Subject: Robotic laser welding cells for colleges and depots

We equip the welding shops of technical colleges and municipal repair depots. We are preparing a tender for robotic laser welding cells, about 150 a year: a six-axis arm and a 2 kW fibre laser in a wheeled cabinet.

The arm needs 1,730 mm of reach to the wrist centre. Work lies on tables 800 mm high, and the gun must stand upright over any point from 0.8 to 1.5 m from the arm's centre. Later tools weigh up to 20 kg, with their centre of mass within 80 mm of the flange's centre, and fit ISO 9409-1-80-6-M8. Repeatability is to be ±0.1 mm.

Trainees must also weld by hand with the same laser. Changing over may take ten minutes. Nobody inside the guard may meet a moving arm or a stray beam; ISO 10218-1 and ISO 11553 apply. We build the guard, with its door switches. The robot's controller is a separate lot and powers the arm's motors and brakes.

The shops are dry but dusty, at 10 to 35 °C. Each bay has a concrete floor and 400 V three-phase with neutral, of which laser and cooling may take 9 kW. Doors are 900 mm clear and our hoists lift 300 kg, so no single lift may exceed that. Our own fitters must be able to change any motor or belt on site.

Bids are scored on compliance and price together. We want a sound middle-class product, neither the cheapest nor a showpiece.

We expect a maker with machining, sheet-metal, welding, painting and assembly shops, and the usual suppliers: foundries, forges, moulders, extruders, gear cutters, printing bureaus, heat treaters, electronics assemblers and drive dealers.

The designer's answer:

**The table sets the arm's height**

I start with the gun, because it decides where the wrist has to be. Held upright, its nozzle lies 563 mm below the wrist centre and about 120 mm further out. Over an 800 mm table the wrist is therefore 1,363 mm above the floor.

A gantry would cover the table too, but its posts would stand round the work, where trainees load parts. An articulated arm leaves three sides open. I divide the reach into 150 mm from waist to shoulder, a 760 mm lower arm, and 820 mm from elbow to wrist (795 along the forearm, 200 across): 1,730 mm in all.

With its foot on the floor, the shoulder would be at 505 mm and the upright gun would reach 1.60 m. That passes, but at 1.5 m the arm is already at 95% of its stretch. A 445 mm pedestal puts the shoulder at 950 mm and the limit at 1.80 m. At the near end, 0.8 m, the elbow folds to 54° of its 78°.

The pedestal is a 400 mm square tube with an 8 mm wall, between a 610 mm floor plate and a top plate. Welding warps the top, so it starts at 25 mm and is faced to 22 under the arm's foot afterwards.

**Where 20 kg bites**

I take the load 80 mm ahead of the flange and use estimated link masses. Stretched out level, the shoulder holds the lower arm (26 kg at 0.38 m), elbow with motors (30 at 0.8), forearm (18 at 1.2), wrist (6 at 1.6) and load (20 at 1.77). That makes 100 kg m, or about 990 N m. The other axes follow in the same way. J4's figure includes the forearm's 18 kg, some 40 mm off the roll axis. J6's has the load 80 mm to the side instead. "Motor × ratio" is before losses.

| Axis | Needs, N m | Motor × ratio, N m | Rated, N m |
|---|---|---|---|
| J2 | 990 | 11.9 × 145 = 1,725 | 1,225 |
| J3 | 340 | 6.2 × 105 = 651 | 412 |
| J4 | 47 | 1.27 × 80 = 102 | 55 |
| J5 | 40 | 1.27 × 64 = 81 | 44 |
| J6 | 16 | 0.64 × 60 = 38 | 25 |

J2 manages without a balancing spring, so I leave it out. J1 lifts nothing. It swings about 160 kg m² at full stretch, and its 2,450 N m peak gives 15 rad/s².

J1 to J3 get cycloidal reducers, whose own main bearings carry the next link. That lets the lower arm hang on one side only. A fork would need a second bearing and a second bored wall at each end. The wrist axes get strain-wave reducers. The J5 and J6 motors sit back in the forearm and drive by belts, which keeps their weight off the wrist.

J1's reducer is hollow, so the loom rises through the middle. Its motor stands above it, off centre, and drives a 32:96 gear pair.

J1, J2 and J3 have buffered stops just past their ranges. J2's peak of 3,060 N m at 160 mm puts 19 kN on a 25 mm pin. With a 9.25 mm lever that is about 115 MPa. Gravity adds to that, and the aluminium rib that meets the pin has still to be worked out, so the stops aren't yet shown to take even an overrun at teaching speed; at full speed the controller must brake first. ISO 10218-1 wants them to hold unaided at full speed and load, so J1 to J3 need dampers with a longer stroke, sized from each axis's energy, at some cost in range. Room for them must still be found: at J2's stops, waist and lower arm lie only some 30 mm apart.

**Metal that can be lifted**

At 150 sets a year, sand casting suits the hollow links. Die-casting tools would never pay, and welded boxes would save neither machining nor heat treatment. Casting asks for 1.5° of draft, 3 mm of stock on machined faces, and risers or chills at heavy places.

The base is cast iron and the waist ductile iron, low down where weight does little harm. The lower arm, elbow, forearm and wrist are A356. Their castings come to some 35 kg; in iron with the same walls they would add nearly 60 kg and push the arm past the hoist's 300. Aluminium is soft under bolt heads, so rings of 450 HB plate lie under the output bolts of J2 to J5.

The lower arm's wall is 10 mm, thickening to 18 on its rear and outer sides toward the two access windows. The elbow's strut keeps a full-width flange round its throat.

The covers over the cables on waist and elbow are printed in PA12. Their shapes follow the castings, and the volume doesn't carry a mould.

**One gun for robot and hand**

A second gun would need a beam switch and a second fibre. I use one hand gun and make it easy to remove. On the robot it sits on two 6 mm dowels under a clamp with two M5 screws, so it returns to the same place. Off the robot it stands nose down in a holder on the cabinet.

That settles the hoses as well. Fibre, water, gas and gun lead form an 18 mm bundle that must not bend tighter than 200 mm. The flange is only 112 mm from the J5 axis, so the bundle can't turn inside the wrist. It runs outside, over a mast on the elbow. A 3,100 mm loop serves J1, which draws 2,500. A 2,000 mm loop serves J4 and J6, which draw 1,880. The motor loom runs mostly inside, with free loops at J2 and J3.

Three two-channel safety relays separate the users:
- **Laser:** watches the stop button, the guard door and the controller's emergency stop, and drops two contactors in series.
- **Arm:** holds the arm still unless the key is at "robot" and the door is shut. Only teaching, under the pendant's enabling switch, is excepted.
- **Gun:** by hand, allows the beam only with the nozzle on the work and the trigger pulled.

By robot, a reed switch must also find the gun on its saddle.

**A cabinet for a 900 mm door**

The chiller is the largest item, 500 × 720 mm, so it lies at the bottom with the source on a shelf above. That gives a body 736 mm wide. The source takes 6 kW and emits 2, leaving 4 kW of heat for 5.5 kW of cooling. Hot air leaves at the rear through a sealed duct, away from the intakes in door and floor.

The frame is laser-cut and folded sheet, welded, with 4 and 5 mm plates as decks. Bending needs no tools of its own at this volume.

**Building and mending it**

The J1 reducer goes under the waist and the base under that; the assembly is then bolted to the pedestal. J1's motor, the J2 drive, the lower arm, the pre-built elbow, the forearm and the wrist follow. J2's and J3's motors are outside. J1's lifts out upward once J2's is off. Each motor holds its axis's brake, so the arm must be propped first. Each cell must come with a stand to strap forearm, wrist and tool to, also for belt changes; its load has to be worked out. The three belts lie under screwed covers and are tensioned by sliding motor plates. Two M16 eye-bolt threads in the waist lift the whole arm.

**Checked against the request**

- **Laser, reach, flange:** met, at 2 kW, 1,730 mm and ISO 9409-1-80-6-M8.
- **Table, 0.8 to 1.5 m:** met at both ends.
- **20 kg at 80 mm:** static torque is met on every axis, though J5 uses 40 of 44 N m: the load takes 37.7, and the wrist's 6 kg would have to lie 107 mm out to use up the rest. Under acceleration the yield after heat treatment is 165 / 75 = 2.2 times the highest stress I estimate, which is to be tested.
- **±0.1 mm:** to be tested. J1's gears have 0.16 mm of backlash at 72 mm radius; through 36:1 that is 0.11 mm at full reach when the direction reverses. The reducer's own lost motion, up to an arc minute or 0.5 mm there, comes on top, so every point must be approached from one side.
- **300 kg lift:** arm estimated at 268 kg without the dampers, to be weighed with them. Its pedestal, some 130 kg, must be lifted separately; the cabinet has some 200.
- **900 mm door:** met, at 736 mm.
- **9 kW:** met; 6 + 2.6 + 0.15 = 8.75 kW.
- **Ten-minute changeover, 10 to 35 °C, ISO 11553:** to be tested.
- **ISO 10218-1:** not met, because of the stops; the rest is to be tested.
- **Nobody inside meets arm or beam:** not met. Teaching moves the arm beside a trainee, which the buyer must be asked to allow. A shut door doesn't prove the guard empty; it needs a presence sensor.
- **Concrete floor:** not shown; the pull on the four M16 anchors has to be worked out for the buyer's slab.
- **Motors and belts changed on site:** not met, because the stand has still to be designed; access is provided, and the work is to be tried by fitters.
- **Price:** not costed.

Some weak spots stay open. At J1's peak, stretched out, I estimate 75 MPa beside the lower arm's windows and 71 in the elbow's throat, against a yield near 80 for A356 as cast. That margin is too thin, so lower arm and elbow are heat-treated to T6 before machining, for a yield near 165 and some added cost. Fatigue and a full-speed stop have still to be worked out. The first arm needs strain gauges. J1's main bearing may see 3,500 N m, so the controller must limit acceleration at full reach. Some reducer dowels will need fitting by hand. The first forearm castings should be sectioned for voids.

The printed covers have open cable notches, so dust gets in among the cables, though not into the reducers. The notches need split grommets, and the cabinet's vents need filters, as only the chiller has one. The loop for J4 and J6 has only 120 mm to spare, to be tried over both ranges, and it ties the hand welder to the mast's neighbourhood. Whether some 2 m from its tip is enough, the buyer must say. Placed beside the pedestal, the cabinet is within the arm's reach, so the controller must fence it off.

Not yet in the model that follows: dampers, stand, presence sensor, split grommets, vent filters and the T6 temper, which hold up its release.

design.py (build123d, millimetres) builds the pieces and their assembly, and ends with product, the parts list, where each made piece names the folder of its shop programs. Its other words: bodies: what moves as one, the first standing still; joins: how the copies of a body hold; joints: a tree, each at 0 in the pose drawn; stops: copies that meet at the end of a range; couples: gears, screws, belts and cables; cables: drawn only; order: each copy with the way it comes from, and how far; show: about six seconds of the product at work; stands: false if it is held, hung or bolted down; mounted: what a wall, door or bench holds; yearly: how many are made in a year; spec: the ratings, loads, sizes and flows of such a product; drives: what moves each axis; tools: tool points with their payload; unit: two parts of one bought reducer or screw. Part 1 of 6:

FILE: design.py
"""Robotic laser welding cell: a six-axis arm on its pedestal, a hand laser gun in a fixture, and the 2 kW laser cabinet."""
import math
from bisect import bisect
from collections import namedtuple
from functools import cache

from build123d import *


# ---------------------------------------------------------------- skeleton and pose
PEDESTAL_H = 445
J2_OUT, J2_UP, LOWER_ARM, ELBOW_OFFSET, FOREARM, FLANGE_X = 150, 505, 760, 200, 795, 112
J1_AHEAD = -90  # the base faces -y
J1_POSE, J2_POSE, J3_POSE, J5_POSE = 33, -9, 21, 12  # from ahead, upright, square and straight
J1_RANGE, J2_RANGE, J3_RANGE, J5_RANGE = (-168, 168), (-90, 132), (-150, 78), (-110, 130)
J1_OVERRUN, OVERRUN = 1, 2  # degrees from the ends of J1's range, and of J2's and J3's, to their buffers
CABINET_AT = (1148, -187, 0)

FLOOR = Location()
BASE = Pos(0, 0, PEDESTAL_H)
WAIST = BASE * Rot(0, 0, J1_AHEAD + J1_POSE)  # in all link frames x is forward and y is the robot's left
ARM = WAIST * Pos(J2_OUT, 0, J2_UP) * Rot(0, J2_POSE, 0)
FORE = ARM * Pos(0, 0, LOWER_ARM) * Rot(0, J3_POSE, 0) * Pos(0, 0, ELBOW_OFFSET)  # x runs along J4
WRIST = FORE * Pos(FOREARM, 0, 0) * Rot(0, J5_POSE, 0)
CABINET = Pos(*CABINET_AT)

# ---------------------------------------------------------------- shop standards
DRAFT = 1.5
SLOPE = math.tan(math.radians(DRAFT))
STOCK, RIM_STOCK = 3, 2  # on cast faces that are machined, and on the rims of covers
RAW_GAP = 6  # between two raw cast faces that pass each other
LEAD_IN = 0.5
PLAY = 0.08  # a pilot's bore over its spigot
BOND, SLIP, PRESS = 0.03, 0.02, 0.006  # play round a bonded bearing ring and round one that slides out, and interference of a pressed one (k5)
PITCH = {3: 0.5, 4: 0.7, 5: 0.8, 6: 1, 8: 1.25, 10: 1.5, 12: 1.75, 16: 2}
CLEAR = {3: 3.4, 4: 4.5, 5: 5.5, 6: 6.6, 8: 9, 10: 11, 12: 13.5, 16: 18}
CAP_HEAD = {3: (5.5, 2.5), 4: (7, 3), 5: (8.5, 4), 6: (10, 5), 8: (13, 6), 10: (16, 8), 12: (18, 10), 16: (24, 14)}  # ISO 4762: head, key
BUTTON_HEAD = {3: (5.7, 1.65, 2), 4: (7.6, 2.2, 2.5), 5: (9.5, 2.75, 3)}  # ISO 7380: head, height, key
CLINCH = {3: (4.2, 6.3, 1.5), 4: (5.4, 7.9, 2), 6: (8.7, 11, 4)}  # self-clinching nuts: hole, body, height
EARTH_STUD, LUG_SHEET = (4, 10), 1  # self-clinching M4 stud, and the ring terminal on it
BOND_SCREW, ZERO_PIN = 6, 5  # the earth screws of base and pedestal, and the pin that sets an axis to zero
LINK_SCREW, LINK_SEAT = (4, 8), 16  # an earth screw for each end of the wires that bond link to link, and its bare seat
GREASE_PLUG, GREASE_WAY = (8, 10), 8
Clamp = namedtuple("Clamp", "bore length width height span screw")  # two-part block clamps
CLIP, TRUNK_CLIP, BUNDLE_GRIP = Clamp(20, 52, 18, 28, 40, 4), Clamp(41, 76, 24, 50, 60, 5), Clamp(18, 64, 30, 30, 46, 6)
LOOM_CLIP = CLIP._replace(bore=23)
Mount = namedtuple("Mount", "clamp way at turn", defaults=(0,))
WAYS = {"+X": (1, 0, 0), "-X": (-1, 0, 0), "+Y": (0, 1, 0), "-Y": (0, -1, 0), "+Z": (0, 0, 1), "-Z": (0, 0, -1)}
ORIGIN = (0, 0, 0)
UP = (Align.CENTER, Align.CENTER, Align.MIN)

# A machined feature is entered from `way`, at points on its mouth; `over` is how far above the mouth the tool clears.
Seat = namedtuple("Seat", "name way at d depth over fit", defaults=(0, STOCK + 3, False))
Pad = namedtuple("Pad", "name way at w h over", defaults=(STOCK + 3,))
Holes = namedtuple("Holes", "name way points d depth")
Threads = namedtuple("Threads", "name way points d depth through", defaults=(False,))
BackFace = namedtuple("BackFace", "name way at d depth bore")  # the far side of a wall, which a disc cutter reaches through the bore
Slot = namedtuple("Slot", "name way at d length angle depth")
PAD_CORNER = 11


def facing(way, at=ORIGIN):
    """The plane through `at` that looks along `way`."""
    return Plane(at, x_dir=(0, 1, 0) if way[1] == "X" else (1, 0, 0), z_dir=WAYS[way])


def on(way, at=ORIGIN):
    return Location(facing(way, at))


def spots(way, at, pairs):
    return [tuple(facing(way, at).from_local_coords((u, v, 0))) for u, v in pairs]


def polar(r, angle):
    return r * math.cos(math.radians(angle)), r * math.sin(math.radians(angle))


def clock(r, angle):
    """(x, z) at an angle from upright toward the front, as J2 and J3 turn."""
    return polar(r, 90 - angle)


def subtended(d, r):
    """Half the angle that a round buffer takes at this distance from its axis."""
    return math.degrees(math.asin(d / 2 / r))


def zero_hole(way, at, depth=6):
    return Holes("dowel that sets the zero", way, [at], ZERO_PIN, depth)


def bond_cuts(way, points):
    return [*[Seat("seat of an earth lug", way, p, LINK_SEAT) for p in points], Threads("earth screws of the links", way, points, LINK_SCREW[0], LINK_SCREW[1] + 0.5)]


def lifting_cuts(way, points, size, collar, depth):
    """For the collar eye bolts (DIN 580) that the riggers bring"""
    return [*[Seat("seat of an eye bolt", way, p, collar) for p in points], Threads("eye bolts", way, points, size, depth)]


def clamp_screws(m):
    return spots(m.way, m.at, [polar(side * m.clamp.span / 2, m.turn) for side in (-1, 1)])


def bolt_ring(way, at, pcd, n, turn=0):
    return spots(way, at, [polar(pcd / 2, (k + 0.5) * 360 / n + turn) for k in range(n)])


def level(places, z):
    return [(x, y, z) for x, y in places]


def corners(u, v):
    return [(u, v), (-u, v), (-u, -v), (u, -v)]


def moved(points, way, by):
    return [tuple(Vector(p) + Vector(WAYS[way]) * by) for p in points]


def rod(way, at, d, start, end):
    return Solid.make_cylinder(d / 2, end - start, facing(way, at).offset(start))


def block(x0, x1, y0, y1, z0, z1):
    return Solid.make_box(x1 - x0, y1 - y0, z1 - z0, Plane((x0, y0, z0)))


def spun(points, plane=Plane.XY):
    """A solid of revolution about the plane's normal, through (diameter, height) points."""
    return Solid.revolve(Face(Wire.make_polygon([(d / 2, 0, z) for d, z in points])), 360, Axis.Z).transform_shape(plane.reverse_transform)


def tangents(circles):
    """Outward normals of the lines that join circles (u, v, r), taken anticlockwise; a negative r is a hollow."""
    return [math.atan2(v1 - v0, u1 - u0) - math.acos((r0 - r1) / math.hypot(u1 - u0, v1 - v0)) for (u0, v0, r0), (u1, v1, r1) in zip(circles, circles[1:] + circles[:1])]


def outline(circles, inset=0.0, plane=Plane.XY):
    """The closed line of arcs and tangents round these circles, set in by `inset`."""
    normals, edges = tangents(circles), []

    def point(circle, angle):
        return plane.from_local_coords((circle[0] + (circle[2] - inset) * math.cos(angle), circle[1] + (circle[2] - inset) * math.sin(angle), 0))

    for k, circle in enumerate(circles):
        before, after = normals[k - 1], normals[k]
        sweep = (after - before) % math.tau if circle[2] > 0 else -((before - after) % math.tau)
        edges.append(Edge.make_three_point_arc(point(circle, before), point(circle, before + sweep / 2), point(circle, after)))
        edges.append(Edge.make_line(point(circle, after), point(circles[(k + 1) % len(circles)], after)))
    return Wire(edges)


def box_outline(u0, u1, v0, v1, r):
    return [(u1 - r, v1 - r, r), (u0 + r, v1 - r, r), (u0 + r, v0 + r, r), (u1 - r, v0 + r, r)]


def prism(plane, circles, start, end, inset=0.0):
    return Solid.extrude(Face(outline(circles, inset, plane.offset(start))), plane.z_dir * (end - start))


def tapered(plane, circles, rows, edge=0.0):
    """An outline carried through (height, inset) rows; `edge` rounds its last end."""
    body = Solid.make_loft([outline(circles, inset, plane.offset(height)) for height, inset in rows], ruled=True)
    ends = body.faces().filter_by(plane).sort_by_distance(plane.offset(100 * (rows[-1][0] - rows[0][0])).origin)
    return body.fillet(edge, ends[0].edges()) if edge else body


def wedge(way, across, low, high, slope=SLOPE, reach=400):
    """The room between two faces, low and high along `way`, that both lean in by the draft from the parting across `across`."""
    a, b = Vector(WAYS[way]), Vector(WAYS[across])
    rim = [a * low, a * (low + reach * slope) + b * reach, a * (high - reach * slope) + b * reach, a * high, a * (high - reach * slope) - b * reach, a * (low + reach * slope) - b * reach]
    return Solid.extrude(Face(Wire.make_polygon([p - a.cross(b) * 1000 for p in rim])), a.cross(b) * 2000)


def slab(points, y0, y1, corner=0):
    """A polygon of (x, z) points, carried from y0 to y1."""
    face = Face(Wire.make_polygon([(x, y0, z) for x, z in points]))
    return Solid.extrude(face.fillet_2d(corner, face.vertices()) if corner else face, (0, y1 - y0, 0))


def cutters(feature):
    """What the tools of one feature take away."""
    f = feature
    if isinstance(f, Seat):
        mouth = [(f.d, -LEAD_IN), (f.d + 2 * LEAD_IN, 0)] if f.fit else []
        return [spun([(0, -f.depth), (f.d, -f.depth), *mouth, (f.d + 2 * LEAD_IN * f.fit, f.over), (0, f.over)], facing(f.way, f.at))]
    if isinstance(f, Pad):
        return [prism(facing(f.way, f.at), box_outline(-f.w / 2, f.w / 2, -f.h / 2, f.h / 2, PAD_CORNER), 0, f.over)]
    if isinstance(f, BackFace):
        return [rod(f.way, f.at, f.d, -f.depth, 0)]
    if isinstance(f, Slot):
        return [prism(facing(f.way, f.at), [(*polar(side * (f.length - f.d) / 2, f.angle), f.d / 2) for side in (-1, 1)], -f.depth, 0.5)]
    if isinstance(f, Holes) or f.through:
        return [rod(f.way, p, f.d, -f.depth - 0.5 * isinstance(f, Threads), 0.5) for p in f.points]
    pilot, floor = f.d - PITCH[f.d], -f.depth - 2 * PITCH[f.d]
    return [spun([(0, floor - 0.3 * pilot), (pilot, floor), (pilot, -f.depth), (f.d, -f.depth), (f.d, 0.5), (0, 0.5)], facing(f.way, p)) for p in f.points]


def machine(features):
    for way in dict.fromkeys(f.way for f in features):
        add([cutter for f in features if f.way == way for cutter in cutters(f)], mode=Mode.SUBTRACT)


def stepped(start, steps, inside=False):
    """(diameter, height) points of a turned line through (diameter, end) steps, with its outer corners chamfered."""
    way, points = (-2 if inside else 2) * LEAD_IN, []
    for k, (d, end) in enumerate(steps):
        proud = [not 0 <= n < len(steps) or (d - steps[n][0]) / way > 1 for n in (k - 1, k + 1)]
        points += [(d - way, start), (d, start + LEAD_IN)] if proud[0] else [(d, start)]
        points += [(d, end - LEAD_IN), (d - way, end)] if proud[1] else [(d, end)]
        start = end
    return points


Turned = namedtuple("Turned", "start outside inside", defaults=((),))


def turned(t):
    bore = stepped(t.start, t.inside, True) if t.inside else [(0, t.start), (0, t.outside[-1][1])]
    return spun(stepped(t.start, t.outside) + bore[::-1])


def ring(d, bore, start, end):
    return spun([(bore, start), (d, start), (d, end), (bore, end)])


# ---------------------------------------------------------------- bought drives
# Reducers: the flange seats on z = 0, the output face looks up at z = out, the input end looks down.
# A dowel (diameter, length, radius, angle) clocks each output, and takes the peak torque off the bolts' friction.
Reducer = namedtuple("Reducer", "flange thick pcd n screw body back out disc out_pcd out_n out_screw bore shaft ratio dowel")
J1_UNIT = Reducer(250, 22, 226, 8, 12, 199, 14, 61, 176, 132, 8, 12, 60, 90, 36, (8, 20, 66, 0))  # hollow cycloidal, size 100C
J2_UNIT = Reducer(221, 20, 202, 12, 10, 182, 37, 43, 160, 118, 12, 12, 0, 36, 145, (8, 20, 42, 0))  # cycloidal, size 125N
J3_UNIT = Reducer(159, 16, 146, 12, 6, 130, 33, 34, 118, 84, 8, 10, 0, 34, 105, (8, 20, 42, 0))  # cycloidal, size 42N
J4_UNIT = Reducer(142, 12, 132, 12, 5, 120, 35, 28, 104, 74, 8, 6, 55, 80, 50, (6, 14, 37, 0))  # large-bore strain wave, size 32
J5_UNIT = Reducer(90, 8, 81, 8, 4, 70, 3, 30, 56, 28, 6, 6, 0, 12, 80, (6, 14, 22, 60))  # flat strain wave, size 20
J6_UNIT = Reducer(110, 9, 100, 8, 4, 88, 27, 21, 76, 62, 8, 4, 29, 35, 50, (6, 14, 31, 0))  # hollow strain wave, size 25
GEAR_NOSE, DRAW_BOLT = 10, (8, 25)  # the input gears of J2 and J3 are drawn against the ends of their motors' shafts
# Servos: the flange seats on z = 0, the shaft points up.
Servo = namedtuple("Servo", "frame length flange pilot spigot pcd screw shaft reach key encoder cap brake core")
BIG_SERVO = Servo(130, 190, 12, 110, 6, 145, 8, 22, 55, 6, 84, 24, 22, 58)
ELBOW_SERVO = BIG_SERVO._replace(length=150, encoder=76, cap=20)
SMALL_SERVO = Servo(60, 124, 7, 50, 3, 70, 5, 14, 30, 5, 44, 22, 24, 28)
TWIST_SERVO = SMALL_SERVO._replace(length=110)
CORD = 2  # O-rings on the pilots
SUMP_CORD, SUMP_DEPTH = 3, 2.4  # an O-ring round a shallow sump under the output of J1, J2 and J3, which keeps the grease from the bolt holes
BELT_PITCH, BELT_W, BELT_BACK, BELT_LAND = 5, 9, 1.2, 0.6  # HTD 5M
MOTOR_TEETH, WRIST_TEETH, ROLL_TEETH = 30, 24, 48
J4_BELT, J5_BELT, J6_BELT = 425, 975, 830
PULLEY_HUB, PULLEY_FACE, PULLEY_CHEEK = 7, 10, 1.5
PULLEY_MID = PULLEY_HUB + PULLEY_CHEEK + PULLEY_FACE / 2
Bearing = namedtuple("Bearing", "bore outside width")
B6001, B6812 = Bearing(12, 28, 8), Bearing(60, 78, 10)
J1_SEAL, J6_SEAL = Bearing(55, 72, 8), Bearing(25, 35, 7)
PIPE_BUSH, PIPE_BUSH_FLANGE = Bearing(50, 55, 7), (63, 2)  # flanged plain bush that steadies the guide pipe


def dowel_spot(unit, way, at):
    """Where the dowel stands on an output face that looks along `way`."""
    return spots(way, at, [polar(*unit.dowel[2:])])


def dowel_hole(unit, way, at):
    return Holes("dowel", {"+": "-", "-": "+"}[way[0]] + way[1], dowel_spot(unit, way, at), unit.dowel[0], unit.dowel[1] / 2)


def pitch_radius(teeth):
    return teeth * BELT_PITCH / math.tau


def belt_span(length, driven):
    """The distance between the pulleys at which a belt of this length is tight."""
    r0, r1, span = pitch_radius(MOTOR_TEETH), pitch_radius(driven), length / 3
    for _ in range(8):
        lean = math.asin((r0 - r1) / span)
        span = (length - math.pi * (r0 + r1) - 2 * lean * (r0 - r1)) / (2 * math.cos(lean))
    return span


# ---------------------------------------------------------------- pedestal
FLOOR_PLATE, TOP_PLATE, PLATE_T, PLATE_CORNER = 610, 460, 20, 22
TOP_BLANK, TOP_T = 25, 22  # the top plate is faced after welding, flat within 0.1
TOP_ISLAND, TOP_LAND = 180, 160  # its middle, under the hollow of the base, stays as rolled
COLUMN_H = PEDESTAL_H - PLATE_T - TOP_T
COLUMN, COLUMN_WALL, COLUMN_R = 400, 8, 16
ANCHOR_SQUARE, ANCHOR_HOLE, VENT_HOLE = 520, 18, 60
FOOT_SQUARE = 330  # the arm's foot: four M16 and two 12 dowels
FOOT_BOLTS = corners(FOOT_SQUARE / 2, FOOT_SQUARE / 2)
FOOT_DOWELS = [(FOOT_SQUARE / 2, -125), (-FOOT_SQUARE / 2, -125)]
DOWEL, DOWEL_L, PEDESTAL_EARTH = 12, 40, (-214, 176)
TOP_HOLDS = Holes("holding screws", "+Z", level([*corners(70, 70), *corners(70, 24)], TOP_BLANK), 7, TOP_BLANK)
TOP_FACES = [Pad("mounting face", "+Z", (*polar((TOP_ISLAND + TOP_LAND) / 2, a), TOP_T), *size)
             for angles, size in (((90, 270), (TOP_ISLAND + 2 * TOP_LAND, TOP_LAND)), ((0, 180), (TOP_LAND, TOP_ISLAND + 2 * TOP_LAND))) for a in angles]
TOP_PLATE_CUTS = [Threads("foot bolts", "+Z", level(FOOT_BOLTS, TOP_T), 16, TOP_T, True),
                  Threads("earth screw", "+Z", level([PEDESTAL_EARTH], TOP_T), BOND_SCREW, TOP_T, True),
                  Holes("dowels", "+Z", level(FOOT_DOWELS, TOP_T), DOWEL, TOP_T)]
BUNDLE_ANCHOR = Mount(BUNDLE_GRIP, "+Z", (0, 268, PLATE_T), 90)  # where J1's loop of the process bundle begins
FLOOR_PLATE_CUTS = [Threads("bundle's clamp", "+Z", clamp_screws(BUNDLE_ANCHOR), BUNDLE_GRIP.screw, PLATE_T, True)]

# ---------------------------------------------------------------- base
FOOT, FOOT_H, BOLT_SEAT, DRUM_H, BASE_WALL = 390, 30, 28, 158, 12
DRUM = box_outline(-172, 172, -172, 172, 130)
DECK, J1_CARRIER = (80, 94), 100  # the deck inside, and the seat of the reducer's carrier on it
BOX_X, BOX_Y, BOX_TOP = 188, (142, 222), 143  # connector box; its top lies 15 below the drum's, to give the waist's dog room
REAR_SEAT = 122  # the rear foot bolts pass through the box, with their heads sunk under the path of the waist's dog
BOX_MOUTH, BOX_PLATE, BOX_PLATE_T = (134, 40, 126), (152, 24, 142), 4  # half width, bottom, top
BOX_THROAT = (116, 118)  # from the box to the room under the deck: half width, front end
BOX_SCREWS = [(x, BOX_Y[1], z) for x in (-143, -48, 48, 143) for z in (32, 134)]
CENTRE_BORE, CENTRE_Z, TUBE_PRESS = 49, (84, 232), 0.04
CENTRE_TUBE = Turned(CENTRE_Z[0], [(J1_SEAL.bore + TUBE_PRESS, 102), (58, 204), (J1_SEAL.bore, CENTRE_Z[1])], [(CENTRE_BORE, CENTRE_Z[1])])  # pressed to a shoulder, with a hard land for the seal
DECK_RING, DRAIN_ANGLE = 104, 45  # J1's sump, from which the old grease leaves between two carrier bolts
GREASE_DRAIN, DRAIN_ELBOW = (*polar(43, DRAIN_ANGLE), DECK[0]), (15, 23.5)  # the elbow's outlet: below its seat, and out from its axis
BASE_CLAMP = Mount(TRUNK_CLIP, "-Z", (-16, 96, 70))  # holds the loom where J1's twist begins
STOP_RIB_W, STOP_RIB_Z, J1_BUFFER = 28, (BOX_TOP - 2, DRUM_H - 1), (14, 26, 16)  # J1's stop is a rib on the box, with a pad on each flank: thick, long, high
J1_ZERO, J1_ZERO_ANGLE = 207, 115  # at zero a pin drops through the waist's rim into the box
BASE_EARTHS = [(-120, BOX_Y[1] - 46, 100), (-165, BOX_Y[1], 60)]  # inside the box for the socket's earth contact, and beside its plate
BASE_BONDS = [(*BASE_EARTHS[0][:2], z) for z in (56, 78)]  # to the plate and to the waist
J1_CARRIER_BOLTS = bolt_ring("-Z", (0, 0, DECK[0]), J1_UNIT.out_pcd, J1_UNIT.out_n)
BASE_CUTS = [
    Pad("foot", "-Z", (0, 14, 0), FOOT + 20, FOOT + 52),
    *[Pad("relief between the feet", "-Z", (0, 0, 3), w, h, 4) for w, h in ((130, FOOT + 84), (FOOT + 30, 130))],
    Seat("spot face for the carrier bolts", "-Z", (0, 0, DECK[0]), 160),
    Holes("carrier bolts", "-Z", J1_CARRIER_BOLTS, CLEAR[12], J1_CARRIER - DECK[0] + 1),
    Holes("front bolts", "-Z", level(FOOT_BOLTS[2:], 0), CLEAR[16], FOOT_H + 1),
    Holes("rear bolts", "-Z", level(FOOT_BOLTS[:2], 0), CLEAR[16], REAR_SEAT + 1),
    Holes("dowel", "-Z", level(FOOT_DOWELS[:1], 0), DOWEL + 0.02, FOOT_H + 1),
    Holes("second pin, with play for the pitch", "-Z", level(FOOT_DOWELS[1:], 0), DOWEL + 0.2, FOOT_H + 1),
    Threads("grease drain", "-Z", [GREASE_DRAIN], GREASE_PLUG[0], J1_CARRIER - DECK[0] + 1, True),
    Pad("seat of the loom's clamp", "-Z", BASE_CLAMP.at, TRUNK_CLIP.length + 14, TRUNK_CLIP.width + 14),
    Threads("loom's clamp", "-Z", clamp_screws(BASE_CLAMP), TRUNK_CLIP.screw, 12),
    Seat("boss", "+Z", (0, 0, J1_CARRIER + 4), 210),
    Seat("carrier seat", "+Z", (0, 0, J1_CARRIER + 4), J1_UNIT.disc + PLAY, 4, 1, True),
    Seat("cable way", "+Z", (0, 0, J1_CARRIER), CENTRE_BORE, J1_CARRIER - DECK[0] + 1, 1),
    Seat("sump", "+Z", (0, 0, J1_CARRIER), DECK_RING + 2 * SUMP_CORD, SUMP_DEPTH, 1),
    Seat("centre tube seat", "+Z", (0, 0, J1_CARRIER - SUMP_DEPTH), J1_SEAL.bore, J1_CARRIER - SUMP_DEPTH - CENTRE_Z[0], 1, True),
    dowel_hole(J1_UNIT, "-Z", (0, 0, J1_CARRIER)),
    *[Seat("spot face of a front bolt", "+Z", (x, y, BOLT_SEAT), 30, 0, 4) for x, y in FOOT_BOLTS[2:]],
    *[Seat("well of a rear bolt", "+Z", (x, y, BOX_TOP), 26, BOX_TOP - REAR_SEAT, 3) for x, y in FOOT_BOLTS[:2]],
    *[Pad("flank of the stop rib", "+Z", (side * (STOP_RIB_W / 2 + 20), BOX_Y[1] - 15, STOP_RIB_Z[0]), 40, 60, 22) for side in (-1, 1)],
    Pad("top of the stop rib", "+Z", (0, BOX_Y[1] - 15, STOP_RIB_Z[1]), STOP_RIB_W + 30, 58),
    *lifting_cuts("+Z", level([(side * 164, 199) for side in (-1, 1)], BOX_TOP - 2), 12, 30, 22),
    zero_hole("+Z", (*polar(J1_ZERO, J1_ZERO_ANGLE), BOX_TOP), 8),
    Pad("connector face", "+Y", (0, BOX_Y[1], BOX_TOP / 2), 2 * BOX_X + 30, BOX_TOP + 30, 9),
    Threads("connector plate", "+Y", BOX_SCREWS, 5, 10),
    Seat("seat of the inner earth screw", "+Y", BASE_EARTHS[0], 18, 0, 5),
    Threads("earth screws", "+Y", BASE_EARTHS, BOND_SCREW, 12),
    *bond_cuts("+Y", BASE_BONDS),
]
DRAINS = Holes("drains", "+Z", level(corners(100, 100), DECK[1]), 7, DECK[1] - DECK[0] + 1)
Socket = namedtuple("Socket", "at thread collar")
POWER_SOCKET, ENCODER_SOCKET, BOX_EARTH = Socket((-84, 83), 58, 70), Socket((-10, 83), 36, 45), (24, 52)  # unlike in size, so that their plugs can't be swapped
SOCKETS = (POWER_SOCKET, ENCODER_SOCKET)
DRAIN_UNION = Socket((114, 58), 16, 25)
CELL_D, CELL_L, BATTERY_AT, BATTERY_EARS = 26, 50, (70, 92), [(-36, 0), (36, 0)]  # two C cells of 3.6 V
BATTERY_SCREWS = [(BATTERY_AT[0] + u, BATTERY_AT[1] + v) for u, v in BATTERY_EARS]
CELL_BOARD_AT, CELL_BOARD, BOARD_T, SPACER = (70, 52), (56, 18), 1.6, 5

# ---------------------------------------------------------------- waist
RIM_D, RIM_Z = 430, (J1_CARRIER + J1_UNIT.out, 185)
TOWER = [(180, 2, 199), (270, 13, 190), (350, 50, 183), (430, 86, 183), (505, 97, 188), (540, 97, 188)]  # height, centre, radius
TOWER_SIDE, TOWER_BACK, DRUM_TOP, WAIST_WALL = -108, -8, 292, 11
DRUM_CEILING = DRUM_TOP - 22
TOWER_EDGE = [(-20, 520), (60, 432), (130, 360), (200, 320)]  # its falling edge on the motor's side: y, z
BUTTRESS = [(60, DRUM_TOP), (116, 322), (178, 240)]  # the drum rises to a ridge beside the tower, and falls away in front of it: x, z
SHOULDER_D, J2_SEAT, J2_MOTOR_Y = 262, -75, -20
SHOULDER = (J2_OUT, 0, J2_UP)
GEAR_MODULE, PINION_TEETH, CENTRE_TEETH, BACKLASH = 1.5, 32, 96, 0.08
GEAR_CENTRES, PINION_ANGLE = GEAR_MODULE * (PINION_TEETH + CENTRE_TEETH) / 2, 75
J1_MOTOR = (*polar(GEAR_CENTRES, PINION_ANGLE), 236)
GEAR_Z, GEAR_ROOM = (178, 196), (166, 212)
DOME_Z, GREASE_PORTS = J1_MOTOR[2] + STOCK, [polar(64, a) for a in (170, 250)]  # inlet and vent
LOOM_ANGLE, LOOM_OUT = 210, 76  # the loom leaves the centre tube between them, and is held where J1's twist ends
WAIST_CLAMP = Mount(TRUNK_CLIP, "+Z", (*polar(LOOM_OUT, LOOM_ANGLE), 263), LOOM_ANGLE - 90)
WAIST_BONDS = level([polar(104, a) for a in (158, 174)], J1_MOTOR[2])
BUNDLE_GUIDE = Mount(CLIP, "+Z", (-244, 0, 246))  # on a fin at the rear; it leads the process bundle round outside the base's box
FIN, FIN_T = [(-186, 202, 4), (-178, 245, 4), (-267, 245, 4), (-267, 232, 4)], 20
COLLAR_H, COLLAR_PCD = 5, 76  # on the J1 reducer's input
RIM_FACE_D, LUG_BOSS, DOG_Z = 380, (197, 237, 32), BOX_TOP + RAW_GAP  # the boss on the rim: inside, outside, half width; J1's dog hangs under it
Stop = namedtuple("Stop", "d depth proud buffer")  # a pin that wears a polyurethane sleeve
J2_STOP, ARM_RIB_ENDS = Stop(25, 30, 16, 35), (-41, 31)  # the ends of the lower arm's rib lie on these rays from J2, and meet the pins
J2_STOPS = [(J2_OUT + x, TOWER_SIDE, J2_UP + z) for side, r, limit, end in zip((-1, 1), (190, 160), J2_RANGE, ARM_RIB_ENDS)
            for x, z in [clock(r, limit + end + side * (OVERRUN + subtended(J2_STOP.buffer, r)))]]
J2_ZERO = (4, 153)  # from J2; at zero a pin passes through the crown lug into the arm's rib
CROWN_LUG = (134, 174, TOWER_SIDE + 3, -66, 675)  # boss on the shoulder
J2_GREASE_PORTS = spots("+Y", (J2_OUT, J2_MOTOR_Y, J2_UP), [(0, -78), (0, 78)])  # inlet and vent
CABLE_BOX = [(-118, 208, 10), (62, 208, 10), (88, 236, 20), (52, 274, 14), (-118, 280, 10)]
CABLE_BOX_Y, COVER_WALL = -238, 3
CABLE_BOX_SCREWS = [(x, -192, 218) for x in (-62, 40)]
J1_CASE_BOLTS = bolt_ring("-Z", (0, 0, RIM_Z[0]), J1_UNIT.pcd, J1_UNIT.n, -PINION_ANGLE)  # the pinion lies between two of them
J2_CASE_BOLTS = bolt_ring("-Y", (J2_OUT, J2_SEAT, J2_UP), J2_UNIT.pcd, J2_UNIT.n)
J1_MOTOR_BOLTS = bolt_ring("+Z", J1_MOTOR, BIG_SERVO.pcd, 4)
J2_MOTOR_BOLTS = bolt_ring("+Y", (J2_OUT, J2_MOTOR_Y, J2_UP), BIG_SERVO.pcd, 4)
GREASE_THREADS = Threads("grease ports", "-Z", level(GREASE_PORTS, GEAR_ROOM[1]), 8, DOME_Z - GEAR_ROOM[1], True)
SHOULDER_EYE = Threads("eye bolt", "+Z", [(J2_OUT, -43, J2_UP + SHOULDER_D / 2 - 2)], 16, 27)  # with the one in the dome it lifts the whole arm
WAIST_CUTS = [
    Seat("underside", "-Z", (0, 0, RIM_Z[0]), RIM_FACE_D, 0, 11),
    Seat("J1 pilot", "-Z", (0, 0, RIM_Z[0]), J1_UNIT.body + PLAY, J1_UNIT.back + 1, 1, True),
    Seat("way of the centre tube", "-Z", (0, 0, GEAR_ROOM[1]), J1_SEAL.bore + 4, J1_MOTOR[2] - GEAR_ROOM[1] + 4),
    Seat("seal seat", "-Z", (0, 0, GEAR_ROOM[1]), J1_SEAL.outside, J1_SEAL.width, 1, True),
    Threads("J1 case", "-Z", J1_CASE_BOLTS, 12, 22),
    zero_hole("-Z", (*polar(J1_ZERO, J1_ZERO_ANGLE - J1_AHEAD), RIM_Z[0]), 28),
    Pad("J1 motor face", "+Z", J1_MOTOR, BIG_SERVO.frame + 8, BIG_SERVO.frame + 8, 11),
    Seat("J1 motor pilot", "+Z", J1_MOTOR, BIG_SERVO.pilot + PLAY, BIG_SERVO.spigot + 1, 1, True),
    Threads("J1 motor", "+Z", J1_MOTOR_BOLTS, 8, 15),
    *[Seat("boss of the loom's clamp", "+Z", p, 26) for p in clamp_screws(WAIST_CLAMP)],
    Threads("loom's clamp", "+Z", clamp_screws(WAIST_CLAMP)[::-1], TRUNK_CLIP.screw, 12),
    *bond_cuts("+Z", WAIST_BONDS),
    Pad("seat of the bundle's clip", "+Z", BUNDLE_GUIDE.at, CLIP.length + 10, FIN_T + 22),
    Threads("bundle's clip", "+Z", clamp_screws(BUNDLE_GUIDE), CLIP.screw, 8.5),
    *lifting_cuts("+Z", [(-66, 74, J1_MOTOR[2])], SHOULDER_EYE.d, 36, SHOULDER_EYE.depth),
    Seat("J2 flange room", "-Y", (J2_OUT, TOWER_SIDE, J2_UP), J2_UNIT.flange + 3, J2_SEAT - TOWER_SIDE, 1),
    Seat("J2 pilot", "-Y", (J2_OUT, J2_SEAT, J2_UP), J2_UNIT.body + PLAY, J2_UNIT.back + 1, 1, True),
    Threads("J2 case", "-Y", J2_CASE_BOLTS, 10, 18),
    Holes("dowels for the stops", "-Y", J2_STOPS, J2_STOP.d, J2_STOP.depth),
    zero_hole("-Y", (J2_OUT + J2_ZERO[0], CROWN_LUG[2], J2_UP + J2_ZERO[1]), CROWN_LUG[3] - CROWN_LUG[2] + 1),
    *[Seat("boss of the cable box", "-Y", p, 22, 0, 8) for p in CABLE_BOX_SCREWS],
    Threads("cable box", "-Y", CABLE_BOX_SCREWS, 5, 10),
    Pad("seat of the shoulder's eye bolt", "+Y", tuple(Vector(SHOULDER_EYE.points[0]) + (0, -20, 13)), 80, 26, 50),
    Seat("J2 motor face", "+Y", (J2_OUT, J2_MOTOR_Y, J2_UP), 172),
    Seat("J2 motor pilot", "+Y", (J2_OUT, J2_MOTOR_Y, J2_UP), BIG_SERVO.pilot + PLAY, 18, 1, True),
    Threads("J2 motor", "+Y", J2_MOTOR_BOLTS, 8, 11),
    Holes("far ends of the J2 case's threads", "+Y", [(x, J2_MOTOR_Y + 5, z) for x, y, z in J2_CASE_BOLTS], J2_UNIT.screw - PITCH[J2_UNIT.screw], 42),
    Threads("J2 grease ports", "+Y", J2_GREASE_PORTS, 8, J2_MOTOR_Y - J2_SEAT - J2_UNIT.back - 1, True),
]

# ---------------------------------------------------------------- lower arm (z runs from J2 to J3)
ARM_ROWS = [  # z, rear, front, outer side, inner side, bevel of the outer front edge
    (0, -124, 124, -177, -113, 0), (60, -127, 114, -182, -115, 0), (130, -131, 90, -199, -127, 1), (240, -133, 53, -231, -152, 13), (350, -134, 32, -240, -162, 19),
    (450, -128, 31, -237, -159, 18), (550, -116, 43, -215, -138, 13), (650, -107, 68, -180, -112, 5), (715, -105, 93, -158, -101, 0), (LOWER_ARM, -104, 104, -153, -99, 0)]
ARM_CORNER, ARM_WALL = 9, 10
WINDOW_WALL, ARM_PLAIN, ARM_BLEND = 18, (290, 528), 68  # beyond its plain stretch, rear and outer wall thicken inward to frame the windows
Hub = namedtuple("Hub", "z unit face floor cap_y cap_d room posts window window_y")
SHOULDER_HUB = Hub(0, J2_UNIT, J2_SEAT - J2_UNIT.out, -138, -172, 232, 108, 92, (-48, 158, 62), -166)
ELBOW_HUB = Hub(LOWER_ARM, J3_UNIT, -104, -122, -146, 176, 82, 68, (-38, 636, 52), -144)
HUB_PILOT, CAP_T, WASHER_T = 6, 3, 4  # a hard ring under each circle of bolts spreads their load on the aluminium
ARM_OUTLET, OUTLET_D, OUTLET_L = (-56, -111, 618), 52, 28  # the loom leaves by the inner side, through a rubber bush
CLIPS, LOOM_CLAMP = [(-58, -238, 258), (-56, -221, 540)], (-48, -156, 192)
ARM_CLAMPS = [*[Mount(CLIP, "-Y", at) for at in CLIPS], Mount(LOOM_CLIP, "-Y", LOOM_CLAMP)]
ARM_BONDS, HUB_RING = [(x, -135, 143) for x in (-76, -20)], 56  # behind the stop rib; and the O-ring of each hub's sump, whose plug lets the old grease out
ARM_RIB_Y, ARM_RIB = -111, [(0, 108), clock(140, ARM_RIB_ENDS[1]), clock(168, ARM_RIB_ENDS[1]), (0, 176), clock(199, ARM_RIB_ENDS[0]), clock(168, ARM_RIB_ENDS[0])]
J3_STOP, J3_STOP_R, J3_STOP_ANGLE = Stop(20, 30, 24, 30), 97, 187  # the pin on the elbow's lug, which meets the ends of a dog on the arm's hub
DOG_R, DOG_Y = (84, 102), -74
DOG_ENDS = [J3_STOP_ANGLE + limit + side * (OVERRUN + subtended(J3_STOP.buffer, J3_STOP_R)) for side, limit in zip((-1, 1), J3_RANGE)]
J3_ZERO = (10, -108)  # from J3; at zero a pin passes through the arm's window into the elbow's lug


def cap_posts(hub):
    return spots("-Y", (0, hub.cap_y, hub.z), [polar(hub.posts, a) for a in ((30, 150, 270) if hub.z == 0 else (90, 210, 330))])


def hub_bolts(hub):
    return bolt_ring("-Y", (0, hub.floor, hub.z), hub.unit.out_pcd, hub.unit.out_n)


CLIP_SCREWS = [p for m in ARM_CLAMPS for p in clamp_screws(m)]
ARM_CUTS = [cut for hub in (SHOULDER_HUB, ELBOW_HUB) for cut in (
    Seat("hub face", "+Y", (0, hub.face + HUB_PILOT, hub.z), *((2 * DOG_R[0], 0, 28) if hub is ELBOW_HUB else (hub.unit.disc + 30, 0, 7))),
    Seat("pilot of the reducer's output", "+Y", (0, hub.face + HUB_PILOT, hub.z), hub.unit.disc + PLAY, HUB_PILOT, 1, True),
    dowel_hole(hub.unit, "-Y", (0, hub.face, hub.z)),
    Seat("sump", "+Y", (0, hub.face, hub.z), HUB_RING + 2 * SUMP_CORD, SUMP_DEPTH, 1),
    Seat("cap seat", "-Y", (0, hub.cap_y, hub.z), hub.cap_d + 2, 0, 26),
    Seat("spot face for the bolts", "-Y", (0, hub.floor, hub.z), hub.unit.out_pcd + 2 * hub.unit.out_screw + 4, 0, 5),
    Holes("output bolts", "-Y", hub_bolts(hub), CLEAR[hub.unit.out_screw], hub.face - hub.floor + 1),
    Threads("cap", "-Y", cap_posts(hub), 4, 9))]
TIE_HOLES = Holes("ties of the loom", "+Y", [(-98, -112, 142), (20, -111, 135), (-96, -133, 178), (-2, -133, 188), (-80, -108, 652), (4, -112, 628)], 7, 38)  # in the inner wall
HUB_PORTS = Threads("grease outlets", "-Y", [(0, hub.floor, hub.z) for hub in (SHOULDER_HUB, ELBOW_HUB)], GREASE_PLUG[0], 20, True)
ARM_CUTS += [Seat("seat of the loom's bush", "+Y", ARM_OUTLET, OUTLET_D, OUTLET_L + 2, 3),
             zero_hole("+Y", (J2_ZERO[0], ARM_RIB_Y, J2_ZERO[1]), 8), zero_hole("+Y", (J3_ZERO[0], -108, LOWER_ARM + J3_ZERO[1]), 18),
             *[Pad("seat of a clip", "-Y", p, 62, 26, 8) for p in (*CLIPS, LOOM_CLAMP)], Threads("clips", "-Y", CLIP_SCREWS[:4], 4, 8.5), Threads("loom's clamp", "-Y", CLIP_SCREWS[4:], 4, 8.5),
             *[Pad("seat of an earth lug", "-Y", p, 26, 24, 16) for p in ARM_BONDS], bond_cuts("-Y", ARM_BONDS)[-1]]

# ---------------------------------------------------------------- elbow (x along J4, J3 lies 200 below)
ELBOW_HUB_D, J3_SEAT, J3_MOTOR_Y, SHROUD_Y = 184, ELBOW_HUB.face + J3_UNIT.out, -2, 40
J3_AT = (0, 0, -ELBOW_OFFSET)
VISOR_Y, VISOR_EDGE = 72, 48  # the shroud runs on over the top of the motor, down to this height over J3
BARREL_D, BARREL_X, J4_FLOOR, LOBE_X = 156, (72, 245), 88, 102
J4_MOTOR = (J4_FLOOR, belt_span(J4_BELT, ROLL_TEETH), 0)
LOBE = [(0, 0, BARREL_D / 2 - 1), (142, -27, 28), (142, 27, 28)]  # y, z, radius
BELT_ROOM = [(0, 0, 54), (133, -27, 21), (133, 27, 21)]
J4_COVER_H, J4_COVER_WALL = 25, 5
PIPE_BUSH_X = BARREL_X[0] - J4_COVER_H + J4_COVER_WALL
J4_COVER_SCREWS = spots("-X", (BARREL_X[0], 0, 0), [*[polar(66, a) for a in (62, 140, 220, 298)], (161, 0)])
J4_COVER_DOWELS, COVER_DOWEL = spots("-X", (BARREL_X[0], 0, 0), [polar(66, a) for a in (100, 260)]), (4, 12)  # they keep the pipe's bush on J4
STRUT = [(28, -240, 34), (228, -70, 10), (222, -40, 10), (108, -40, 10), (85, -112, -28), (10, -125, 14)]
STRUT_POCKET, STRUT_HALF, STRUT_WEB = [(128, -141, 6), (178, -95, 6), (136, -94, 8)], 30, 7  # a flange of the strut's full width runs round its throat, behind the pocket
MAST_PAD, MAST_SEAT = (-58, 24, -58, 0), -100
MAST_SCREWS = [(x, y, MAST_SEAT) for x in (-47, -29) for y in (-43, -15)]
CROWN_PAD = (150, 238, 34, 87)
PLATE_T5, WINDOW = 5, (70, 63)  # the sliding plates of the small motors, and the windows that they cover
PLATE_WASHER = (12, 4.3, 1.6)  # a heavy washer bridges each slot
J4_PLATE, J4_SLOTS = (62, 88), corners(18, 38)
SIDE_COVER = [(196, 48, 24), (112, 48, 24), (80, -56, -22), (68, -90, 10), (92, -102, 10), (200, -62, 20)]
SIDE_COVER_Y = -108
SIDE_COVER_FACET = (156, -40, 20)  # its face is bevelled ahead of x and over z, at this angle
SIDE_COVER_SCREWS = [(x, -80, 0) for x in (150, 200)]
WRIST_SOCKET_AT, WRIST_SOCKET, WRIST_PLUG = (134, -76, 37), (24, 44, 14), (22, 32, 14)  # under that cover the forearm's leads unplug, and then pass out through belt and bush
WRIST_SOCKET_EARS = [(0, -18), (0, 18)]
WRIST_SOCKET_SCREWS = spots("-Y", WRIST_SOCKET_AT, WRIST_SOCKET_EARS)
ELBOW_BONDS = [(x, -69, -48) for x in (168, 190)]
HUB_LUG = (-35, 23, -ELBOW_OFFSET - 120, -ELBOW_OFFSET - 80)
J3_STOP_AT = spots("-Y", (0, J3_SEAT, J3_AT[2]), [clock(J3_STOP_R, J3_STOP_ANGLE)])[0]
J4_ZERO_X = (232, 280)  # at zero a gauge with two pins drops into barrel and neck
J3_GREASE_PORTS = spots("-X", (-79, -20, J3_AT[2]), [(0, -35), (0, 35)])  # inlet and vent
J3_CASE_BOLTS = bolt_ring("-Y", (0, J3_SEAT, J3_AT[2]), J3_UNIT.pcd, J3_UNIT.n)
J3_MOTOR_BOLTS = bolt_ring("+Y", (0, J3_MOTOR_Y, J3_AT[2]), ELBOW_SERVO.pcd, 4)
J4_CASE_BOLTS = bolt_ring("+X", (BARREL_X[1], 0, 0), J4_UNIT.pcd, J4_UNIT.n)
J4_PLATE_SCREWS = spots("-X", J4_MOTOR, J4_SLOTS)
ELBOW_CUTS = [
    Seat("J3 face", "-Y", (0, J3_SEAT, J3_AT[2]), 256),
    Seat("J3 pilot", "-Y", (0, J3_SEAT, J3_AT[2]), J3_UNIT.body + PLAY, J3_UNIT.back + 2, 1, True),
    Threads("J3 case", "-Y", J3_CASE_BOLTS, 6, 16),
    Holes("dowel for the stop", "-Y", [J3_STOP_AT], J3_STOP.d, J3_STOP.depth),
    zero_hole("-Y", (J3_ZERO[0], J3_SEAT, J3_AT[2] + J3_ZERO[1]), 8),
    zero_hole("-Y", (J4_ZERO_X[0], -BARREL_D / 2, 0)),
    *[Seat("boss of the side cover", "-Y", p, 22, 0, 5) for p in SIDE_COVER_SCREWS],
    Threads("side cover", "-Y", SIDE_COVER_SCREWS, 4, 8),
    Seat("seat of the wrist's socket", "-Y", WRIST_SOCKET_AT, WRIST_SOCKET[1] + 12),
    Threads("wrist's socket", "-Y", WRIST_SOCKET_SCREWS, 3, 7),
    *bond_cuts("-Y", ELBOW_BONDS),
    Seat("J3 motor well", "+Y", (0, VISOR_Y, J3_AT[2]), 168, VISOR_Y - J3_MOTOR_Y, 2),
    Seat("J3 motor pilot", "+Y", (0, J3_MOTOR_Y, J3_AT[2]), ELBOW_SERVO.pilot + PLAY, 35, 1, True),
    Threads("J3 motor", "+Y", J3_MOTOR_BOLTS, 8, 16),
    Seat("J4 face", "+X", (BARREL_X[1], 0, 0), BARREL_D + 26, 0, 7),
    Seat("J4 pilot", "+X", (BARREL_X[1], 0, 0), J4_UNIT.body + PLAY, J4_UNIT.back + 6, 1, True),
    Threads("J4 case", "+X", J4_CASE_BOLTS, 5, 15),
    Pad("cover face", "-X", (BARREL_X[0], 46, 0), 270, 166, 9),
    Pad("seat of the motor plate", "-X", J4_MOTOR, 72, 92, J4_FLOOR - BARREL_X[0] + 1),
    Seat("bearing face", "-X", (J4_FLOOR, 0, 0), 96),
    Seat("bearing seat", "-X", (J4_FLOOR, 0, 0), B6812.outside + SLIP, LOBE_X - J4_FLOOR + 1, 1, True),  # bored through, so that the bearing leaves with the reducer
    Threads("motor plate", "-X", J4_PLATE_SCREWS, 4, 10.5),
    Threads("cover", "-X", J4_COVER_SCREWS, 4, 10),
    Holes("dowels of the cover", "-X", J4_COVER_DOWELS, COVER_DOWEL[0], COVER_DOWEL[1] / 2),
    *[Seat("spot face of a grease port", "-X", p, 22, 0, 12) for p in J3_GREASE_PORTS],
    Threads("grease ports", "-X", J3_GREASE_PORTS, 8, 12),
    Holes("grease ways", "-X", J3_GREASE_PORTS, 5, 42),
    Pad("mast seat", "+Z", ((MAST_PAD[0] + MAST_PAD[1]) / 2, (MAST_PAD[2] + MAST_PAD[3]) / 2, MAST_SEAT), 96, 74, 7),
    Threads("mast", "+Z", MAST_SCREWS, 6, 14),
    *lifting_cuts("+Z", [(sum(CROWN_PAD[:2]) / 2, 0, CROWN_PAD[3] - 1)], 8, 22, 13),
]

TUBE_PCD, TUBE_PILOT = 70, 3  # on the J4 reducer's input
J4_INPUT_X = BARREL_X[1] - J4_UNIT.back - COLLAR_H
J4_PULLEY_X = J4_FLOOR - PLATE_T5 - 1 - PULLEY_MID  # middle of the belt
DRIVE_TUBE = Turned(J4_PULLEY_X - PULLEY_MID, [(B6812.bore - BOND, J4_FLOOR + B6812.width), (63, J4_INPUT_X - 5), (86, J4_INPUT_X + TUBE_PILOT)],
                    [(J4_UNIT.bore, J4_INPUT_X), (J4_UNIT.shaft + 0.02, J4_INPUT_X + TUBE_PILOT)])
TUBE_FLAT_X, TUBE_FLATS = DRIVE_TUBE.start + PULLEY_HUB / 2, ("-X", "-Y")  # for the pulley's two set screws
GUIDE_PIPE, GUIDE_WALL, GUIDE_X = 50, 2, (46, 288)
EDGE_BUSH = (2, 10)  # in the mouth of the guide pipe, both ends of the centre tube and the motors' ways: wall, length
MAST_W, MAST_FLANGE, MAST_T, MAST_X, MAST_Y, MAST_TOP, MAST_REACH = 52, 30, 3, -17, -25, 519, 296
MAST_FOOT, MAST_FOOT_T, MAST_SLOT, MAST_PITCH, ARM_SLOT, ARM_PITCH = (-70, 22, -60, 50), 8, (50, 10), 100, (36, 10), 90

# ---------------------------------------------------------------- forearm
J4_OUTPUT = BARREL_X[1] + J4_UNIT.out
NECK_D, NECK_X, ROOT_FLANGE_X, TUNNEL_D = 118, J4_OUTPUT - 4, GUIDE_X[1], 90
ROOT_WASHER_D = 86  # a hard ring under the J4 bolts, and the guide pipe's shoulder
LOOM_GLAND, GLAND_NUT = (32, 41, 20, 14), (36, 4)  # in that ring, where J4's twist ends: thread, collar, height, depth; its nut: flats, height
GLAND_BORE = 18
NECK_CUT = ((333, -59), (490, 20))  # the neck is cut away aslant underneath
BEAM = [(FOREARM, 0, 56), (420, -565, 700), (357, 91, 42), (328, 14, 15), (370, 14, 15), (480, -230, -250)]  # x, z, radius
BEAM_Y, BAY_FLOOR, FORK_GAP, FORK_X, FOREARM_WALL = 84, 68, 58, 655, 7
FORK_EDGE = 8
COVER_H, SHELL_WALL, COVER_EDGE, COVER_BOSS = 22, 4, 11, 13
MOTOR_Z = 86
J5_MOTOR = (FOREARM - math.sqrt(belt_span(J5_BELT, WRIST_TEETH) ** 2 - MOTOR_Z ** 2), BAY_FLOOR, MOTOR_Z)
J6_MOTOR = (FOREARM - math.sqrt(belt_span(J6_BELT, WRIST_TEETH) ** 2 - MOTOR_Z ** 2), -BAY_FLOOR, MOTOR_Z)
MOTOR_WAYS, MOTOR_WAY_D, MOTOR_FLOOR = [J5_MOTOR[0] - 41, J6_MOTOR[0] + 56], 32, TUNNEL_D / 2 + 6
HAND_HOLES = {"-Y": (330, 396, 57, 117), "+Y": (472, 546, 57, 112)}  # under the covers, to the plugs of the motor that enters from the other side
WRIST_PLATE, WRIST_SLOTS = (102, 60), corners(43, 18)
RIM_W = 7
J4_OUTPUT_BOLTS = bolt_ring("+X", (ROOT_FLANGE_X, 0, 0), J4_UNIT.out_pcd, J4_UNIT.out_n)
J5_CASE_BOLTS = bolt_ring("+Y", (FOREARM, BAY_FLOOR, 0), J5_UNIT.pcd, J5_UNIT.n)
JOURNAL_BEARING_Y = -61
J5_ZERO_X = -44.5  # from J5; at zero a pin passes through the right beam into the wrist
FOREARM_BONDS = [(372, -BAY_FLOOR, 40)]  # under the right cover
COVER_SCREWS = [(751, 60), (665, 83), (559, 111), (425, 125), (324, 30), (386, 13), (498, 27), (630, -2), (749, -35), (FOREARM + 49.5, 0)]
FOREARM_CUTS = [
    *[cut for way, side, motor in (("+Y", 1, J5_MOTOR), ("-Y", -1, J6_MOTOR)) for cut in (
        Pad("cover face", way, (582, side * BEAM_Y, 40), 560, 216),
        Pad("seat of the motor plate", way, motor, WRIST_PLATE[0] + 10, WRIST_PLATE[1] + 4, BEAM_Y - BAY_FLOOR + 1),
        Threads("cover", way, [(x, side * BEAM_Y, z) for x, z in COVER_SCREWS], 4, 10),
        Threads("motor plate", way, spots(way, motor, WRIST_SLOTS), 4, BAY_FLOOR - FORK_GAP + 1, True))],
    Seat("J5 flange room", "+Y", (FOREARM, BEAM_Y, 0), J5_UNIT.flange + 1, BEAM_Y - BAY_FLOOR, 1),
    Seat("J5 pilot", "+Y", (FOREARM, BAY_FLOOR, 0), J5_UNIT.body + PLAY, BAY_FLOOR - FORK_GAP + 1, 1, True),
    Threads("J5 case", "+Y", J5_CASE_BOLTS, 4, BAY_FLOOR - FORK_GAP + 1, True),
    Seat("way of the journal", "-Y", (FOREARM, -BAY_FLOOR - STOCK, 0), 72, BAY_FLOOR + STOCK - FORK_GAP + 1, 1),
    Seat("bearing seat", "-Y", (FOREARM, -BAY_FLOOR - STOCK, 0), B6812.outside + SLIP, B6812.width + 0.5, 1, True),  # the bearing floats here, and leaves with the journal
    zero_hole("-Y", (J4_ZERO_X[1], -NECK_D / 2, 0)),
    zero_hole("-Y", (FOREARM + J5_ZERO_X, -BAY_FLOOR - STOCK, 0), BAY_FLOOR + STOCK - FORK_GAP + 1),
    *bond_cuts("-Y", FOREARM_BONDS),
    Seat("root face", "-X", (NECK_X, 0, 0), NECK_D + 10),
    Seat("pilot of the J4 output", "-X", (NECK_X, 0, 0), J4_UNIT.disc + PLAY, J4_OUTPUT - NECK_X, 1, True),
    Seat("seat of the guide pipe", "-X", (J4_OUTPUT, 0, 0), GUIDE_PIPE + 0.2, ROOT_FLANGE_X - J4_OUTPUT + STOCK + 1, 1, True),
    BackFace("seat of the washer ring", "-X", (ROOT_FLANGE_X, 0, 0), ROOT_WASHER_D + 0.5, STOCK + 1, GUIDE_PIPE),
    dowel_hole(J4_UNIT, "+X", (J4_OUTPUT, 0, 0)),
    Holes("J4 output bolts", "-X", moved(J4_OUTPUT_BOLTS, "-X", ROOT_FLANGE_X - J4_OUTPUT), CLEAR[6], ROOT_FLANGE_X - J4_OUTPUT + STOCK + 1),
]

# ---------------------------------------------------------------- wrist (origin where J5 and J6 cross)
WRIST_D, WRIST_Y, NOSE_D, NOSE_X, CHAMBER_D, CHAMBER_Y = 100, 54, 111, 68, 66, 37
J5_OUTPUT = BAY_FLOOR + J5_UNIT.thick - J5_UNIT.out
J6_OUTPUT = NOSE_X + J6_UNIT.out
JOURNAL_PILOT, JOURNAL_PCD, SEAL_X = 42, 51, -47
J5_OUTPUT_BOLTS = bolt_ring("-Y", (0, CHAMBER_Y, 0), J5_UNIT.out_pcd, J5_UNIT.out_n)
WRIST_WASHER_D, WRIST_WASHER_T = 39, 2
WRIST_PORT, J6_ZERO_X = (14, -14, 44), 57  # the bevel gears are seen and greased through this port; J6's gauge reaches from the flange's pin hole to the nose
J6_CASE_BOLTS = bolt_ring("+X", (NOSE_X, 0, 0), J6_UNIT.pcd, J6_UNIT.n)
JOURNAL_SCREWS = bolt_ring("-Y", (0, -WRIST_Y, 0), JOURNAL_PCD, 4)
WRIST_CUTS = [
    Seat("J6 face", "+X", (NOSE_X, 0, 0), NOSE_D + 10),
    Seat("J6 pilot", "+X", (NOSE_X, 0, 0), J6_UNIT.body + PLAY, J6_UNIT.back + 1, 1, True),
    Threads("J6 case", "+X", J6_CASE_BOLTS, 4, 12.5),
    Seat("seal face", "-X", (SEAL_X, 0, 0), 48, 0, 7),
    Seat("way of the pipe", "-X", (SEAL_X, 0, 0), 29, 16, 1),
    Seat("seal seat", "-X", (SEAL_X, 0, 0), J6_SEAL.outside, J6_SEAL.width, 1, True),
    Seat("J5 face", "+Y", (0, WRIST_Y, 0), WRIST_D + 6),
    Seat("room for the J5 reducer", "+Y", (0, WRIST_Y, 0), J5_UNIT.body + 3, WRIST_Y - J5_OUTPUT - 3, 1),
    Seat("pilot of the J5 output", "+Y", (0, J5_OUTPUT + 3, 0), J5_UNIT.disc + PLAY, 3, 1, True),
    Holes("J5 output bolts", "+Y", moved(J5_OUTPUT_BOLTS, "+Y", J5_OUTPUT - CHAMBER_Y), CLEAR[6], J5_OUTPUT - CHAMBER_Y + 1),
    dowel_hole(J5_UNIT, "-Y", (0, J5_OUTPUT, 0)),
    Seat("journal face", "-Y", (0, -WRIST_Y, 0), WRIST_D + 6),
    Seat("journal pilot", "-Y", (0, -WRIST_Y, 0), JOURNAL_PILOT + PLAY, WRIST_Y - 20, 1, True),
    Seat("spot face for the J5 bolts", "-Y", (0, CHAMBER_Y, 0), JOURNAL_PILOT - 2, 0, 14),
    Threads("journal", "-Y", JOURNAL_SCREWS, 4, 11),
    zero_hole("-Y", (J5_ZERO_X, -WRIST_Y, 0)),
    Seat("spot face of the grease port", "+Z", WRIST_PORT, 14, 0, 6),
    Threads("grease port", "+Z", [WRIST_PORT], 8, 18, True),
    zero_hole("+Z", (J6_ZERO_X, 0, NOSE_D / 2)),
]
# Journal, cross shaft and bevel gears: their heights are measured from the wrist's centre.
JOURNAL = Turned(40, [(JOURNAL_PILOT, WRIST_Y), (B6812.bore - BOND, B6812.width - JOURNAL_BEARING_Y), (65, 75)], [(B6001.outside + BOND, 48), (24, 67), (B6001.outside + BOND, 75)])
WRIST_BELT_Y = BAY_FLOOR + J5_UNIT.thick + J5_UNIT.back + 1 + PULLEY_MID
CROSS_SHAFT = Turned(22, [(B6001.bore - 0.02, 39), (B6001.bore + PRESS, 48), (15, 67), (B6001.bore + PRESS, 76), (B6001.bore - 0.02, 99)])
BEVEL_MODULE, BEVEL_PINION, BEVEL_WHEEL, BEVEL_FACE = 1.5, 24, 36, 7
BEVEL_HUBS = {BEVEL_PINION: (B6001.bore, 26, 39), BEVEL_WHEEL: (J6_UNIT.shaft, 48, 34)}  # bore, hub, back
BEVEL_SHIMS = {BEVEL_PINION: (17, 12.2, 1), BEVEL_WHEEL: (45, 35.2, 1)}  # picked on a gauge, they set each gear's distance from the apex
BEVEL_KEY = 4
SET_SCREW_Y = (35, WRIST_BELT_Y - PULLEY_MID + PULLEY_HUB / 2)
SHAFT_FLAT = (0.6, 6)  # depth, length
TOOL_RIM, TOOL_PCD, TOOL_SCREW, TOOL_DOWEL, TOOL_RECESS = 100, 80, 8, 8, (50, 6)  # ISO 9409-1-80-6-M8
WRIST_BORE, WRIST_PIPE_END = 22, FLANGE_X - TOOL_RECESS[1] - 2
TOOL_FLANGE = Turned(J6_OUTPUT - 4, [(TOOL_RIM, FLANGE_X)], [(J6_UNIT.disc + 0.03, J6_OUTPUT), (J6_SEAL.bore, WRIST_PIPE_END), (WRIST_BORE, FLANGE_X - TOOL_RECESS[1]), (TOOL_RECESS[0], FLANGE_X)])
TOOL_SCREWS = bolt_ring("+X", (FLANGE_X, 0, 0), TOOL_PCD, 6)
J6_OUTPUT_BOLTS, J6_HEADS = bolt_ring("+X", (FLANGE_X, 0, 0), J6_UNIT.out_pcd, J6_UNIT.out_n), 9
FLANGE_CUTS = [Holes("counterbores", "+X", J6_OUTPUT_BOLTS, 8, J6_HEADS), Holes("output bolts", "+X", J6_OUTPUT_BOLTS, CLEAR[4], FLANGE_X - J6_OUTPUT + 1),
               Holes("output dowel", "+X", dowel_spot(J6_UNIT, "+X", (FLANGE_X, 0, 0)), J6_UNIT.dowel[0], FLANGE_X - J6_OUTPUT + 1),
               Threads("tool", "+X", TOOL_SCREWS, TOOL_SCREW, 14), Holes("dowel", "+X", [(FLANGE_X, -TOOL_PCD / 2, 0)], TOOL_DOWEL, 8)]
WRIST_PIPE = Turned(SEAL_X - 2, [(J6_SEAL.bore, -30), (28, J6_OUTPUT - 2), (J6_SEAL.bore + 0.03, WRIST_PIPE_END)], [(WRIST_BORE, WRIST_PIPE_END)])  # pressed to a shoulder, with a hard land for the seal

# ---------------------------------------------------------------- fixture and gun
FIXTURE_PLATE, FIXTURE_CORNER, FIXTURE_T = (-72, 72, -50, 50), 10, 10  # it clears the forearm at both ends of J5, however J6 is turned
SPARE_HOLES = [(-60, z) for z in (-38, -14, 14, 38)]
RING_SEAT, LINER_BORE = 20, 16  # a ring in the plate centres it in the flange's recess
CENTRING_RING = Turned(1 - TOOL_RECESS[1], [(TOOL_RECESS[0] - 0.02, 0), (RING_SEAT + 0.03, FIXTURE_T - 2)], [(LINER_BORE, FIXTURE_T - 2)])
WEB_Y, WEB_T, WEB_X, WEB_Z = 8, 6, (FLANGE_X + FIXTURE_T, 420), 42
WEB_SLOT, WEB_PITCH, WEB_ROW = (44, 16), 53, 24
RIB_TIP, RIB_BAR = 24, 9
GUN = WRIST * Pos(476, -31, -27) * Rot(0, 18, 0)
GUN_BODY, GUN_GRIP = (-166, -14, 19, 21), [(-151, -114, 22), (-101, -24, 24)]
SADDLE_T, CLAMP_T = 20, 10
